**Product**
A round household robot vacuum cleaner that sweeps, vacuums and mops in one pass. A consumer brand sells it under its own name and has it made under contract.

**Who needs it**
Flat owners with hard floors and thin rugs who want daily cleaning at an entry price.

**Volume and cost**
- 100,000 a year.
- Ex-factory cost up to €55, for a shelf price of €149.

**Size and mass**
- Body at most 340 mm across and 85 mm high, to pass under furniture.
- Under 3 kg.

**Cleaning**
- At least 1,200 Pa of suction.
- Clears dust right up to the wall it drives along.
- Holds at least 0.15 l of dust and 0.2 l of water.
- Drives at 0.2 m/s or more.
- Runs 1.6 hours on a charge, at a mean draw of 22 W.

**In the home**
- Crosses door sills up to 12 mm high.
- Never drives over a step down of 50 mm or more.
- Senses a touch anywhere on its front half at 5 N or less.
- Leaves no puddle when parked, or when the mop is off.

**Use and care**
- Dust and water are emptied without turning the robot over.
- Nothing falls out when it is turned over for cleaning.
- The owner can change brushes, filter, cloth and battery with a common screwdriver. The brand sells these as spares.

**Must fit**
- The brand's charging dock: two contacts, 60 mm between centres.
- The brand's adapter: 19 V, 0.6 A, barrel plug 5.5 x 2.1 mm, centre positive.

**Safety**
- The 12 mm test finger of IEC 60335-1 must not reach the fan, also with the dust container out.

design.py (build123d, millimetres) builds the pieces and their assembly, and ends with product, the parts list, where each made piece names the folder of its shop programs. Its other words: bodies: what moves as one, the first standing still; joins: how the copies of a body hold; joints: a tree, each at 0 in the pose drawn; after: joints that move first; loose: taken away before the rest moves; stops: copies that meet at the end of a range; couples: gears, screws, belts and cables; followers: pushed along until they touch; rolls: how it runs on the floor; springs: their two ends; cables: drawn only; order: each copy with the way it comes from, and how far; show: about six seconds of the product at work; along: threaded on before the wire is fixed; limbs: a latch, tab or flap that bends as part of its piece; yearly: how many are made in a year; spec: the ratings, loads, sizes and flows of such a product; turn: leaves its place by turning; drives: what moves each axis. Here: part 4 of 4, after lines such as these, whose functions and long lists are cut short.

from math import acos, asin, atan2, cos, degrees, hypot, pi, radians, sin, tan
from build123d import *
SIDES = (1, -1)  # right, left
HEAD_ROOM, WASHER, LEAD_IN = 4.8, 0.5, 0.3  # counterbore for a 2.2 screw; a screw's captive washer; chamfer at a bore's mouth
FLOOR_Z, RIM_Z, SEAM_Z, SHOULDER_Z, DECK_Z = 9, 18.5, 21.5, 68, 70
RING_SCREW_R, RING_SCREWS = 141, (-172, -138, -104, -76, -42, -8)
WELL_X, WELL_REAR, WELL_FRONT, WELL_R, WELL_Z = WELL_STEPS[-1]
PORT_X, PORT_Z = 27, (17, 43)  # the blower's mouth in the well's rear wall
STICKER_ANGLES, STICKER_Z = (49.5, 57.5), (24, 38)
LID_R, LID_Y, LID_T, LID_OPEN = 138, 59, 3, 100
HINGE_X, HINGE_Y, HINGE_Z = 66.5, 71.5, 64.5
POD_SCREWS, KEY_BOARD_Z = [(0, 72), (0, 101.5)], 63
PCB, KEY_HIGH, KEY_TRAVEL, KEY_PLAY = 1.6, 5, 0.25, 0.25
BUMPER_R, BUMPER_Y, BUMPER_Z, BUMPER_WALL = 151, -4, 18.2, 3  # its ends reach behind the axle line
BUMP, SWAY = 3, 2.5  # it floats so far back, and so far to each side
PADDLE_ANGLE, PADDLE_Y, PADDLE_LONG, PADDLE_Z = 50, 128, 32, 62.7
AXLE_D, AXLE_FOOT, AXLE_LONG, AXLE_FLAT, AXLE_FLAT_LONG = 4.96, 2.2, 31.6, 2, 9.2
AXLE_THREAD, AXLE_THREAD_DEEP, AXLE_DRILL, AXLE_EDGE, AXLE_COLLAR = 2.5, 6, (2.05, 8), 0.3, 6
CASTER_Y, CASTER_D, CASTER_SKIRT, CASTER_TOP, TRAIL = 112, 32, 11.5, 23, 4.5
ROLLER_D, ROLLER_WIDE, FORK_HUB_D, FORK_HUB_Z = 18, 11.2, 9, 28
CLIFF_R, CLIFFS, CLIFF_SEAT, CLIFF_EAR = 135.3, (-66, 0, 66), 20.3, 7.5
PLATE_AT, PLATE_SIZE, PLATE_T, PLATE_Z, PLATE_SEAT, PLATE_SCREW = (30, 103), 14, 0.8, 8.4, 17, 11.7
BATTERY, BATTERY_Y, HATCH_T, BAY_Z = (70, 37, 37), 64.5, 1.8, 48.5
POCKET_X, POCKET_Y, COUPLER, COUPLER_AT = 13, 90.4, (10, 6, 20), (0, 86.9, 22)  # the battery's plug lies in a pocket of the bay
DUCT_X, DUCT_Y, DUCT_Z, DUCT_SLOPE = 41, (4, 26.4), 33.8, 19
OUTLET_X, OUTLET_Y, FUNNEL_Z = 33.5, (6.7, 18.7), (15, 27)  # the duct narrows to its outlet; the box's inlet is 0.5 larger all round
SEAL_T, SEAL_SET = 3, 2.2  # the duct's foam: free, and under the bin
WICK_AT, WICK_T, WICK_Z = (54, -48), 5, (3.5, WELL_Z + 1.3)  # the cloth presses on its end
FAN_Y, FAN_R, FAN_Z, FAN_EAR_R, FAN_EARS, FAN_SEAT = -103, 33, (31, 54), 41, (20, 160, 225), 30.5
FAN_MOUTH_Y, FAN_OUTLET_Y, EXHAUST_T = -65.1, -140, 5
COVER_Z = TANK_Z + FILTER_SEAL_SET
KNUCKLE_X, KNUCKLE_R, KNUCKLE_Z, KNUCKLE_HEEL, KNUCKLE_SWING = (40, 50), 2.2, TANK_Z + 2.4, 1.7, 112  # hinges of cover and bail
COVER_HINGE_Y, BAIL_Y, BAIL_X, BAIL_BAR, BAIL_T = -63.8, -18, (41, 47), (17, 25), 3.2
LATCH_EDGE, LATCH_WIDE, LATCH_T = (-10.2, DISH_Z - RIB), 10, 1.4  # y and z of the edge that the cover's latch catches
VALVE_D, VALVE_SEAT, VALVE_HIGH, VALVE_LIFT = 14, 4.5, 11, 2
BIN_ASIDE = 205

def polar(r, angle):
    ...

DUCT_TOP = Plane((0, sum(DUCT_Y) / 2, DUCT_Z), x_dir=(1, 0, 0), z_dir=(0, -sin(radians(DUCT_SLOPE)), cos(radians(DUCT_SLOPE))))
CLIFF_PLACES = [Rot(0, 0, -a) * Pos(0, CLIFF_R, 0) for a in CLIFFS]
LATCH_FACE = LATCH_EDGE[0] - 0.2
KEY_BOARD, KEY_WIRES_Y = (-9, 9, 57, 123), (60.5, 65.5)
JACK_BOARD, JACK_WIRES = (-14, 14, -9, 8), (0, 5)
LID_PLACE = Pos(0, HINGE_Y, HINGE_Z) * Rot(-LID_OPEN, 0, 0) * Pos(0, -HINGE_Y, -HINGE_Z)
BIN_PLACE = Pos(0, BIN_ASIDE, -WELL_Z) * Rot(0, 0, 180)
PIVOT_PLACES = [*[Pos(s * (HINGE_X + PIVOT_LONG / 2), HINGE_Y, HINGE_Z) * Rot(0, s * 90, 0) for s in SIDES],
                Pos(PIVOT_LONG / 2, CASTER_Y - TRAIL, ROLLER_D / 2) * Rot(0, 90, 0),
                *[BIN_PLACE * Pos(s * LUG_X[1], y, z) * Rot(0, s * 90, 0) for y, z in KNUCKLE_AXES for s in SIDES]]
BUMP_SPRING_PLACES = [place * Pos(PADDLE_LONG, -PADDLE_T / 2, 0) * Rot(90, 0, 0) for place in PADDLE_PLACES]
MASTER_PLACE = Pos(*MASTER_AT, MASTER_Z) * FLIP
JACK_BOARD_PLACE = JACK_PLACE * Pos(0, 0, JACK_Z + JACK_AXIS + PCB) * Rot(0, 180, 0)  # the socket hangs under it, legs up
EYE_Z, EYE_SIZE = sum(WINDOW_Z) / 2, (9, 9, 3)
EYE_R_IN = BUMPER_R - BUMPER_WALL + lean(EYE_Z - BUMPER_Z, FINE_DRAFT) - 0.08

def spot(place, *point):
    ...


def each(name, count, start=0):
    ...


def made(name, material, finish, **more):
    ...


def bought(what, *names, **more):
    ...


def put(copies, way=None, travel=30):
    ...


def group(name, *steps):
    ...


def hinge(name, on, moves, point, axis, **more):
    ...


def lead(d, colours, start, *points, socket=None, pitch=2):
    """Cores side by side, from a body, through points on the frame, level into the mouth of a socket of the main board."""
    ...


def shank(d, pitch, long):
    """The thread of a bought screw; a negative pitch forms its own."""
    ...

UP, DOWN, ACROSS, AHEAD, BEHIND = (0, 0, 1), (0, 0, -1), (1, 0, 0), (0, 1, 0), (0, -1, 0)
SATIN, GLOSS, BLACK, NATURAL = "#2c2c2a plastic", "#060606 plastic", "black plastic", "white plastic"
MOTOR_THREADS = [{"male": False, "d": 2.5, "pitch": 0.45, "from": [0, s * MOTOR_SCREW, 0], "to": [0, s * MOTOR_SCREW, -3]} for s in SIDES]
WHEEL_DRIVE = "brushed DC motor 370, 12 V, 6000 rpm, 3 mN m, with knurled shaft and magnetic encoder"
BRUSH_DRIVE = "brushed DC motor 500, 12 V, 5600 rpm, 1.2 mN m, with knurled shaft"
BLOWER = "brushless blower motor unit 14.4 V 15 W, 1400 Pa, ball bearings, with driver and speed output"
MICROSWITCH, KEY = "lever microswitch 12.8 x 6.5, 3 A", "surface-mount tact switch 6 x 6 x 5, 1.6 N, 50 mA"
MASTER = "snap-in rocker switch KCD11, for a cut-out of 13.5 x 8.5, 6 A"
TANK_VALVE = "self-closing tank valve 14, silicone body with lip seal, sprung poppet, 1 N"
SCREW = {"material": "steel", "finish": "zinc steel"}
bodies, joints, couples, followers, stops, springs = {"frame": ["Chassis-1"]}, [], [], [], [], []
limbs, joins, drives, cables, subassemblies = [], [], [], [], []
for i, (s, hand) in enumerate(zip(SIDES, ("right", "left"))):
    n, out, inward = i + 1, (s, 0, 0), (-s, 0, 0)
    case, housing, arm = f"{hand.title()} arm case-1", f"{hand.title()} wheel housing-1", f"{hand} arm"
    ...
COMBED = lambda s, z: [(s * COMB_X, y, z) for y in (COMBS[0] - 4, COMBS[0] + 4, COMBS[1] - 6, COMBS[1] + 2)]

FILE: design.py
cables += [
    *lead(1, ["white", "black"], "frame", spot(CLIFF_PLACES[1], -3.2, 0, CLIFF_SEAT + 8), (-4, 135, 36), (-10, 133, 50), (-11.5, 128, 57.5), socket="nose cliff"),
    *lead(1, ["white", "black"], "bumper", (0, EYE_R_IN - 2, EYE_Z - 4.5), (-5, 143, 44), (-17, 140, 46), (-24, 138, 39), (-17, 139, 32), (0, 140, 32), (14, 139, 32),
          (18, 138, 41), (12, 135, 51), (11.5, 129, 57.5), socket="bumper"),
    *lead(1, ["white", "black"], "frame", (-5, KEY_WIRES_Y[0], KEY_BOARD_Z), (-9, 63, 61), (-14, 75, 63), (-15, 100, 63.5), (-16.5, 121, 63.5), (-17, 129, 55), (-17, 126, 42),
          (-11, 124, 33), (-1, 124, 33), (3, 127, 43), (0, 130, 53), (-0.5, 126, 58.3), socket="buttons"),
    *[cable for s, colour in zip(SIDES, ("red", "black"))
      for cable in lead(1.4, [colour], "frame", *[(s * x, y, z) for x, y, z in [(10, BATTERY_Y + BATTERY[1] / 2, 30), (11.5, 86, 24), (11, 87, 16.5), (6, 87, 12), (1, 87, 16.5), (1, *COUPLER_AT[1:])]])],
    *lead(1.4, ["red", "black"], "frame", (*COUPLER_AT[:2], COUPLER_AT[2] + COUPLER[2]), (0, 89, 47.5), (2, 95, 51), (12, 99.5, 51), (26, 97, 49), (35.5, 97, 48.5), (40.5, 98.5, 53.5),
          socket="battery", pitch=1.6),
    *lead(1, ["red"], "frame", (34, PLATE_AT[1] - PLATE_SCREW, PLATE_SEAT + PLATE_T), (30, 94, 26), (10, 97, 32), (-24, 96, 35), (-36, 95, 44), (-40, 98, 55), socket="plates"),
    *lead(1, ["black"], "frame", (-26, PLATE_AT[1] - PLATE_SCREW, PLATE_SEAT + PLATE_T), (-27, 94, 26), (-34, 99, 41), (-39.5, 101, 55), socket="plates"),
    *lead(1.4, ["red", "black"], "frame", (-17.6, FAN_Y, FAN_Z[1] + 4), (-32, -99, 58), (-48, -82, 51), (-62, -72.5, 42), (-77, -62, 33), (-81.5, -46, 22), *COMBED(-1, 19),
          (-81, 16, 26), (-79, 22, 38), (-75, 31, 42), (-64, 36, 42), (-48, 36, 43), (-41, 35, 47), (-40, 35, 54.5), socket="fan", pitch=1.5),
    *lead(1.4, ["red", "black"], "frame", spot(JACK_BOARD_PLACE, *JACK_WIRES, 0), (89, -85, 40.5), (82, -74, 37), (80, -58, 26), (81.5, -44, 18.5), *COMBED(1, 17.5),
          (81, 16, 24), (79, 21, 36), (75, 30, 41), (65, 36, 41), (54, 36, 42), (47.5, 35, 47), (47, 35, 54.5), socket="jack", pitch=1.5),
    *lead(1.4, ["red", "black"], "frame", spot(MASTER_PLACE, 2.5, 0, -16), (93, -59, 36), (87, -55, 39), (83, -49, 33), (82, -43, 24.5), *COMBED(1, 22),
          (81.5, 14, 28), (79.5, 19, 40), (76, 29, 45), (65, 37, 45), (44, 37, 44), (36, 35.5, 48), (34.5, 35.3, 55), socket="switch", pitch=1.5)]

bodies.update({
    "lid": ["Lid-1", *each("Magnet cap", 2), *each("Lid magnet", 2)],
    "bumper": ["Bumper-1", "Bumper cap-1", "Bumper window-1", "Bumper strip-1", *each("Strip screw", 6), *each("Infrared sensor", 3)],
    "caster": ["Caster fork-1", "Caster stem-1", "Caster clip-1", "Pivot pin-3"], "roller": ["Caster roller-1"],
    "fan": ["Impeller-1"], "master switch": ["Master rocker-1"],
    "bin": ["Dust bin-1", "Inlet flap-1", "Filter frame-1", "Filter seal-1", "HEPA pack-1", "Filter foam-1", "Filter mesh-1", "Tank top-1",
            *each("Tank plug", 2), *each("Vent valve", 2), *each("Tank valve", 2), *each("Pivot pin", 4, 3)],
    "bin cover": ["Bin cover-1", "Cover seal-1"], "bail": ["Bail-1"]})
limbs.append({"name": "cover latch", "of": "Bin cover-1", "at": spot(BIN_PLACE, 0, LATCH_FACE - LATCH_T / 2, COVER_Z - 0.2), "axis": list(ACROSS), "range": [0, 5.5],
              "box": [[-LATCH_WIDE / 2 - 1, LATCH_FACE - 3, LATCH_EDGE[1] - 4], [LATCH_WIDE / 2 + 1, LATCH_FACE + 2, COVER_Z - 0.2]]})
followers.append({"joint": "cover latch", "between": ["cover latch", "Tank top-1"], "toward": -1})
BIN_LIFT, LID_UNDER = 280, Plane(LID_PLACE).z_dir * -1

product = {
    "name": "3-in-1 robot vacuum cleaner",
    "yearly": 100000,
    "pieces": {
        **made("Chassis", "PC-ABS", SATIN), **made("Upper shell", "PC-ABS", "#222221 plastic"), **made("Top ring", "PC-ABS", GLOSS),
        **made("Front panel", "PC-ABS", "#8a8884 plastic"), **made("Lid", "PC-ABS", "#3c3c38 plastic"), **made("Magnet cap", "PC-ABS", BLACK),
        **made("Button pod", "ABS", "#262626 plastic"), **made("Button", "ABS", "#5a5654 plastic"),
        **made("Bumper", "PC-ABS", SATIN), **made("Bumper cap", "PC-ABS", GLOSS), **made("Bumper strip", "PC-ABS", BLACK), **made("Bumper window", "PC", GLOSS),
        **made("Bump paddle", "acetal (POM)", NATURAL), **made("Bumper spring", "spring steel", "steel"), **made("Arm spring", "spring steel", "steel"),
        **made("Right arm case", "PC-ABS", BLACK), **made("Left arm case", "PC-ABS", BLACK), **made("Arm cover", "PC-ABS", BLACK),
        **made("Right wheel housing", "PC-ABS", BLACK), **made("Left wheel housing", "PC-ABS", BLACK),
        **made("Motor pinion", "PA6", NATURAL), **made("Cluster gear", "acetal (POM)", NATURAL), **made("Last cluster", "acetal (POM)", NATURAL),
        **made("Axle gear", "PA6", NATURAL), **made("Brush gear", "acetal (POM)", NATURAL),
        **made("Axle", "free-cutting steel 11SMnPb30", "nickel", threads=[{"male": False, "d": AXLE_THREAD, "pitch": 0.45, "from": [0, 0, AXLE_LONG], "to": [0, 0, AXLE_LONG - AXLE_THREAD_DEEP]}]),
        **made("Wheel hub", "ABS", BLACK), **made("Tyre", "TPE", "dark grey rubber"),
        **made("Brush case", "PA6", BLACK), **made("Brush cover", "PA6", BLACK), **made("Brush hub", "PP", BLACK), **made("Felt washer", "felt", "grey felt"),
        **made("Caster fork", "acetal (POM)", BLACK), **made("Caster roller", "PA6", NATURAL), **made("Caster stem", "cold-heading steel C10C", "zinc steel"),
        **made("Pivot pin", "cold-heading steel C10C", "zinc steel"), **made("Charge plate", "brass C260", "nickel"), **made("Battery hatch", "ABS", SATIN), **made("Battery pad", "foam", "black foam"),
        **made("Main board", "FR4", "blue"), **made("Button board", "FR4", "green"), **made("Jack board", "FR4", "green"),
        **made("Suction duct", "ABS", "#1c1c1c plastic"), **made("Duct seal", "foam", "#3a2420 foam"), **made("Scraper lip", "rubber EPDM", "black rubber"),
        **made("Fan guard", "stainless steel 304", "stainless steel"), **made("Fan gasket", "foam", "black foam"), **made("Exhaust foam", "foam", "#181818 foam"),
        **made("Mop plate", "ABS", SATIN), **made("Wick", "felt", "white felt"), **made("Mop cloth", "felt", "light blue felt"),
        **made("Dust bin", "PC", "clear", set=True), **made("Bin cover", "PC", "clear"), **made("Inlet flap", "silicone", "grey rubber"),
        **made("Filter frame", "ABS", "grey plastic"), **made("Filter foam", "foam", "black foam"), **made("Filter seal", "foam", "black foam"), **made("Cover seal", "foam", "black foam"),
        **made("Tank top", "PC", "clear"), **made("Tank plug", "silicone", "grey rubber"), **made("Bail", "ABS", "grey plastic"),
        **bought("TAPPING 2.9x9.5", "Shell screw", "Housing screw"), **bought("TAPPING 2.2x9.5", "Gearbox screw"),
        **bought("TAPPING 2.2x6.5", "Ring screw", "Panel screw", "Pod screw", "Strip screw", "Arm screw", "Brush screw", "Cliff screw", "Plate screw", "Hatch screw", "Jack screw", "Board screw",
                 "Duct screw"),
        **bought("washer-head tapping screw 2.2 x 6.5, flange 6", "Anchor screw", "Paddle screw", **SCREW, grams=0.4, threads=shank(2.2, -1, 6.5)),
        **bought("washer-head tapping screw 2.9 x 9.5, flange 7", "Blower screw", **SCREW, grams=0.8, threads=shank(2.9, -1.3, 9.5)),
        **bought("pan head screw M2.5 x 5 with captive spring washer", "Motor screw", **SCREW, grams=0.5, threads=shank(2.5, 0.45, 5 - WASHER)),
        **bought("pan head screw M2.5 x 6 with captive spring washer", "Wheel screw", **SCREW, grams=0.55, threads=shank(2.5, 0.45, 6 - WASHER)),
        **bought("ISO2338 2x18", "Arm pin"), **bought("ISO2338 2x14", "Brush pin"), **bought("DIN6799 3.2", "Caster clip"),
        **bought("MAGNET 8x1.5", "Lid magnet", "Mop magnet", "Chassis magnet"), **bought("MAGNET 8x3", "Deck magnet"),
        **bought(TANK_VALVE, "Tank valve", material="silicone", finish="grey rubber", grams=0.6), **bought(TANK_VALVE, "Valve poppet", material="pom", finish=NATURAL, grams=0.1),
        # it lets air in at 0.7 kPa, more than the water's head of 0.46: the tank feeds only while the floor wrings the cloth and the wick draws
        **bought("silicone umbrella check valve 8.4, opens at 0.7 kPa", "Vent valve", material="silicone", finish="grey rubber", grams=0.1),
        **bought("sintered bronze bush 5 x 9 x 5", "Axle bush", material="sintered bronze", finish="bronze", grams=1.5),
        **bought(WHEEL_DRIVE, "Wheel motor", material="steel", finish="zinc steel", grams=54, threads=MOTOR_THREADS),
        **bought(WHEEL_DRIVE, "Wheel rotor", material="steel", finish="steel", grams=4),
        **bought(BRUSH_DRIVE, "Brush motor", material="steel", finish="zinc steel", grams=44, threads=MOTOR_THREADS),
        **bought(BRUSH_DRIVE, "Brush rotor", material="steel", finish="steel", grams=0.6),
        **bought(BLOWER, "Blower", material="pbt", finish=BLACK, grams=150), **bought(BLOWER, "Impeller", material="pbt", finish=NATURAL, grams=20),
        **bought("anti-vibration grommet 5 x 11, groove 8 x 1.5", "Blower grommet", material="rubber", finish="black rubber", grams=0.3),
        **bought("lithium-ion battery pack 4S 18650, 14.4 V 2500 mAh, with protection board and thermistor", "Battery pack", material="PVC", finish="blue plastic", grams=200),
        **bought("in-line connector pair, 3 ways at 3, 8 A, keyed and latched", "Battery plug", material="pa66", finish=BLACK, grams=1.2),
        **bought(MICROSWITCH, "Bump switch", "Lift switch", material="pbt", finish=BLACK, grams=0.5),
        **bought(MICROSWITCH, "Bump lever", "Lift lever", material="stainless steel 301", finish="stainless steel", grams=0.1),
        **bought(KEY, "Key switch", material="pa6", finish=BLACK, grams=0.25), **bought(KEY, "Key plunger", material="pom", finish="grey plastic", grams=0.03),
        **bought(MASTER, "Master switch", material="pa66", finish=BLACK, grams=1.4), **bought(MASTER, "Master rocker", material="pa66", finish=BLACK, grams=0.5),
        **bought("DC barrel socket 5.5 x 2.1, for boards, 24 V 2.5 A", "Charging jack", material="pbt", finish=BLACK, grams=1.6),
        # it stands 19 over the floor, 38 on a sill of 15; the controller takes 45 for a stair
        **bought("reflective infrared sensor 3.3 V, analogue, range 60 mm, with lead", "Cliff sensor", material="PC", finish=BLACK, grams=2),
        **bought("infrared proximity sensor and 38 kHz receiver module 3.3 V", "Infrared sensor", material="PC", finish=BLACK, grams=1),
        **bought("nylon bristle tuft 2 x 62, in a soft sleeve", "Bristle tuft", material="PA6", finish=BLACK, grams=0.1, flexible=True),
        **bought("pleated HEPA filter pack 65 x 41 x 7", "HEPA pack", material="paper", finish="white paper", grams=6),
        **bought("nylon filter mesh, 100 microns", "Filter mesh", material="fabric", finish="white fabric", grams=0.3),
        **bought("hook-and-loop tape 20 x 40, hooks self-adhesive, loops sewn on", "Hook tape", material="nylon webbing", finish="black fabric", grams=1),
        **bought("self-adhesive film label 83 x 19", "Deck label", material="PET", finish="#1c2028 plastic", grams=0.3),
        **bought("self-adhesive film label 21 x 14", "Wall label", material="PET", finish="white plastic", grams=0.1)},
    "bodies": bodies,
    "joins": joins + [
        ["Deck label-1", "Upper shell-1", "glue"], ["Wall label-1", "Upper shell-1", "glue"], ["Bumper cap-1", "Bumper-1", "weld"], ["Bumper window-1", "Bumper-1", "glue"],
        *[[sensor, "Bumper-1", "glue"] for sensor in each("Infrared sensor", 3)],
        ["Caster stem-1", "Caster fork-1", "press"], ["Pivot pin-3", "Caster fork-1", "press"], ["Master switch-1", "Chassis-1", "snap"],
        ["Charging jack-1", "Jack board-1", "solder"], ["Battery pad-1", "Chassis-1", "glue"], ["Duct seal-1", "Suction duct-1", "glue"],
        ["Fan guard-1", "Blower-1", "glue"], ["Fan gasket-1", "Fan guard-1", "glue"], ["Exhaust foam-1", "Blower-1", "glue"],
        *[join for tape in each("Hook tape", 4) for join in ([tape, "Mop plate-1", "glue"], [tape, "Mop cloth-1", "sew"])],
        ["Cover seal-1", "Bin cover-1", "glue"], ["Filter seal-1", "HEPA pack-1", "glue"],
        ["Dust bin-1", "Inlet flap-1", "stake"], ["Tank top-1", "Dust bin-1", "weld"], ["Mop plate-1", "Chassis-1", "snap"]],
    "joints": joints + [
        hinge("lid", "frame", "lid", (HINGE_X, HINGE_Y, HINGE_Z), ACROSS, range=[0, LID_OPEN], holds_by="hand"),  # open it leans past centre, shut its magnets hold it
        {"name": "bumper", "type": "slide", "on": "frame", "moves": "bumper", "at": [0, BUMPER_R, PADDLE_Z], "axis": list(BEHIND), "range": [0, BUMP]},
        hinge("caster", "frame", "caster", (0, CASTER_Y, FORK_HUB_Z), UP),
        hinge("roller", "caster", "roller", (0, CASTER_Y - TRAIL, ROLLER_D / 2), (-1, 0, 0)),
        hinge("fan", "frame", "fan", (0, FAN_Y, FAN_Z[1]), UP),
        hinge("master switch", "frame", "master switch", spot(MASTER_PLACE, 0, 0, 0.75), BEHIND, range=[0, 22], holds_by=["Master rocker-1", "Master switch-1"]),
        {"name": "bin", "type": "turn-slide", "on": "frame", "moves": "bin", "at": [0, BIN_ASIDE / 2, 0], "axis": list(UP),
         "range": {"slide": [0, BIN_LIFT], "turn": [0, 180]}, "after": {"bin.slide": BIN_LIFT}, "loose": True},
        hinge("bail", "bin", "bail", spot(BIN_PLACE, 0, BAIL_Y, KNUCKLE_Z), (-1, 0, 0), range=[0, KNUCKLE_SWING], holds_by="hand"),
        hinge("bin cover", "bin", "bin cover", spot(BIN_PLACE, 0, COVER_HINGE_Y, KNUCKLE_Z), (-1, 0, 0), range=[0, KNUCKLE_SWING], holds_by=["cover latch", "Tank top-1"])],
    "stops": stops + [
        {"joint": "lid", "at": 0, "between": ["Lid-1", "Front panel-1"]}, {"joint": "lid", "at": LID_OPEN, "between": ["Lid-1", "Upper shell-1"]},
        *[{"joint": "bumper", "at": end, "between": ["Bumper cap-1", "Upper shell-1"]} for end in (0, BUMP)],
        *[{"joint": "bail", "at": end, "between": ["Bail-1", "Tank top-1"]} for end in (0, KNUCKLE_SWING)],
        {"joint": "bin cover", "at": 0, "between": ["Cover seal-1", "Tank top-1"]}, {"joint": "bin cover", "at": KNUCKLE_SWING, "between": ["Bin cover-1", "Tank top-1"]}],
    "limbs": limbs,
    "couples": couples,
    "followers": followers,
    "springs": springs,
    "drives": drives + [{"joint": "fan", "by": ["Blower-1", "Impeller-1"], "rated": 0.007, "peak": 0.02, "speed": 90000}],
    "rolls": {"along": list(AHEAD), "wheels": [["right wheel", "Tyre-1"], ["left wheel", "Tyre-2"], ["roller", "Caster roller-1"]]},
    # Supply rails
    #   14.4 V, 2 A (28 W) in use and 3.1 A with every motor stalled: the pack, through its 8 A plug, a 4 A fuse and the 6 A master switch, each pole on two
    #     XH contacts of 3 A; feeds H-bridges, brush switches and blower
    #   19 V, 0.6 A: jack or charge plates, each through a diode, into a MAX1873 charger, which holds 16.8 V and the current by itself, switched on or off
    #   3.3 V, 0.4 A: step-down converter, fed by either of these through a diode; feeds controller, radio, gyro, encoders and sensors
    # Loads and inputs, each by the lead of its socket; the 12 V motors are pulsed down from the pack's voltage
    #   wheel motors: a DRV8870 each, limited to 0.44 A; encoders and lift switches: inputs on the same socket
    #   brush motors, 0.5 A stalled: a MOSFET with a diode each, and a shunt; blower, 1.1 A: its own driver, with speed input and output
    #   cliff and infrared sensors, bump switches and buttons: inputs of the controller; the buttons' lamps: an output. The master switch cuts all drives.
    #   A lift switch counts as "picked up" only when the cliff sensors see no floor, since hard pushing also swings the arms down.
    # The four leads of the top hang in loops behind the bumper, and are plugged in at the board's front edge with the top held 90 up
    # Jack and plates have three-way plugs with one way empty, so that neither fits a brush's two-way socket
    "cables": cables,
    "order": subassemblies + [
        group("duct", put("Suction duct-1"), put("Scraper lip-1", UP, 12), put("Duct seal-1", UP, 5)),
        group("caster", put("Caster fork-1"), put("Caster stem-1", DOWN), put("Caster roller-1", DOWN), put("Pivot pin-3", ACROSS)),
        group("jack", put("Jack board-1"), put("Charging jack-1", DOWN)),
        group("blower", put(["Blower-1", "Impeller-1"]), put(each("Blower grommet", 3), UP, 8), put("Fan guard-1", AHEAD), put("Fan gasket-1", AHEAD), put("Exhaust foam-1", BEHIND)),
        group("bumper", put("Bumper-1"), put("Bumper window-1", AHEAD), put(each("Infrared sensor", 3), BEHIND), put("Bumper cap-1", UP)),
        *[group(f"catch {n}", put(f"Magnet cap-{n}"), put(f"Lid magnet-{n}", LID_UNDER * -1, 5)) for n in (1, 2)],
        group("lid", put("Front panel-1"), {**put("Lid-1", DOWN), "turn": {"at": [0, HINGE_Y, HINGE_Z], "axis": list(ACROSS), "angle": LID_OPEN}},
              put("Pivot pin-1", ACROSS, 20), put("Pivot pin-2", (-1, 0, 0), 20), put(["@catch 1", "@catch 2"], LID_UNDER, 10)),
        *[group(f"paddle {n}", put(f"Bump paddle-{n}"), put(f"Bumper spring-{n}", Plane(place).z_dir, 10)) for n, place in zip((1, 2), BUMP_SPRING_PLACES)],
        group("pod", put("Button pod-1"), put(each("Button", 2), DOWN)),
        group("keys", put("Button board-1"), *[put([f"Key switch-{n}", f"Key plunger-{n}"], UP, 10) for n in (1, 2)]),
        group("top", put("Upper shell-1"), put("Top ring-1", UP), put(each("Ring screw", len(RING_SCREWS)), DOWN), put(each("Deck magnet", 2), DOWN), put("Deck label-1", UP),
              put("Wall label-1", (*polar(1, sum(STICKER_ANGLES) / 2 - 90), 0)), put("@bumper", UP, 60), put("@pod", UP), put("@lid", UP), put(each("Panel screw", 4), DOWN),
              put("@keys", DOWN), put(each("Pod screw", 2), DOWN), *[put([f"Bump switch-{n}", f"Bump lever-{n}"], DOWN, 10) for n in (1, 2)],
              put(["@paddle 1", "@paddle 2"], DOWN, 10), put(each("Paddle screw", 2), DOWN)),
        group("filter", put("Filter frame-1"), *[put(layer, AHEAD, 15) for layer in ("Filter mesh-1", "Filter foam-1", "HEPA pack-1", "Filter seal-1")]),
        group("cover", put("Bin cover-1"), put("Cover seal-1", DOWN)),
        *[group(f"valve {n}", put([f"Tank valve-{n}", f"Valve poppet-{n}"])) for n in (1, 2)],
        group("tank top", put("Tank top-1"), put(each("Vent valve", 2), DOWN, 8)),
        group("bin", put("Dust bin-1"), put("Inlet flap-1", UP, 40), put(["@valve 1", "@valve 2"], DOWN), put("@tank top", UP), put(each("Tank plug", 2), UP),
              put("@filter", UP, 60), put("@cover", UP), put("Bail-1", UP),
              *[put(f"Pivot pin-{k + 4}", Plane(place).z_dir, 20) for k, place in enumerate(PIVOT_PLACES[3:])]),
        group("mop", put("Mop plate-1"), put(each("Mop magnet", 2), UP), put(each("Wick", 2), DOWN), put(each("Hook tape", 4), DOWN), put("Mop cloth-1", DOWN)),
        put("Chassis-1"), put(["@right gearbox", "@left gearbox"], UP, 40), put(each("Gearbox screw", 6), DOWN),
        put(each("Chassis magnet", 2), DOWN), put(each("Cliff sensor", 3), DOWN), put(each("Cliff screw", 3), DOWN), put("@duct", DOWN, 40), put(each("Duct screw", 2), DOWN),
        put(["Master switch-1", "Master rocker-1"], DOWN), put("@caster", DOWN, 40), put("Caster clip-1", (-1, 0, 0), 8),
        put(each("Charge plate", 2), UP), put(each("Plate screw", 2), UP), put("@jack", UP), put(each("Jack screw", 2), UP),
        put(["@right module", "@left module"], UP, 60), put(["Right wheel housing-1", "Left wheel housing-1"], UP, 40), put(each("Housing screw", 6), UP),
        *[put([f"Lift switch-{n}", f"Lift lever-{n}"], UP, 10) for n in (1, 2)], put(each("Arm spring", 2), UP, 15), put(each("Anchor screw", 2), UP),
        put("@blower", UP, 40), put(each("Blower screw", 3), UP), put("Battery plug-1", DOWN, 45), put("Main board-1", UP), put(each("Board screw", 4), UP),
        put("@top", UP, 70), put(each("Shell screw", 6), DOWN, 50), put("Bumper strip-1", DOWN), put(each("Strip screw", 6), DOWN),
        put("Battery pad-1", DOWN, 45), put("Battery pack-1", DOWN, 45), put("Battery hatch-1", DOWN), put(each("Hatch screw", 2), DOWN),
        put(each("Felt washer", 2), DOWN), put(["@right side brush", "@left side brush"], DOWN), put(each("Brush screw", 2), DOWN),
        put("@mop", DOWN), put("@bin", UP, 60)],
    "show": [
        {"move": {"bail": 90}, "seconds": 0.3}, {"move": {"bin.slide": BIN_LIFT}, "seconds": 0.5}, {"move": {"bin.turn": 180}, "seconds": 0.5},
        {"move": {"bin.slide": WELL_Z}, "seconds": 0.6}, {"move": {"bail": 0}, "seconds": 0.3},
        {"move": {"lid": LID_OPEN}, "seconds": 0.8}, {"move": {"button 1": KEY_TRAVEL}, "seconds": 0.1}, {"move": {"button 1": 0}, "seconds": 0.1},
        {"move": {"roll": 400, "right brush": 1200, "left brush": 1200, "fan": 7200}, "seconds": 1.6, "steady": True},
        {"move": {"bumper": BUMP}, "seconds": 0.2},
        {"move": {"roll": 150, "bumper": 0, "right brush": 2100, "left brush": 2100, "fan": 12600}, "seconds": 1.2, "steady": True}],
    "spec": {"grams": 2500, "volts": 14.4, "watts": 22, "run_hours": 1.6,  # 22 W is the mean of a run
             "flows": [{"of": "air", "in": [0, DUCT_TOP.origin.Y, FLOOR_Z], "out": [0, sum(OUTLET_Y) / 2, DUCT_Z + SEAL_T], "bore": 11},
                       {"of": "air", "in": spot(BIN_PLACE, 0, sum(OUTLET_Y) / 2, DUCT_Z - 6), "out": spot(BIN_PLACE, 0, sum(OUTLET_Y) / 2, DUCT_Z + SEAL_SET), "bore": 11},
                       {"of": "air", "in": [0, FAN_MOUTH_Y - 2, sum(PORT_Z) / 2], "out": [0, FAN_OUTLET_Y + 3, sum(FAN_Z) / 2], "bore": 8},
                       *[{"of": "water", "in": spot(BIN_PLACE, s * WICK_AT[0], WICK_AT[1], DUCT_Z), "out": spot(BIN_PLACE, s * WICK_AT[0] + 2.5, WICK_AT[1], WELL_Z + 1),
                          "open": {f"{hand} valve": VALVE_LIFT}, "shut": {f"{hand} valve": 0}, "bore": 1} for s, hand in zip(SIDES, ("right", "left"))]]},
}
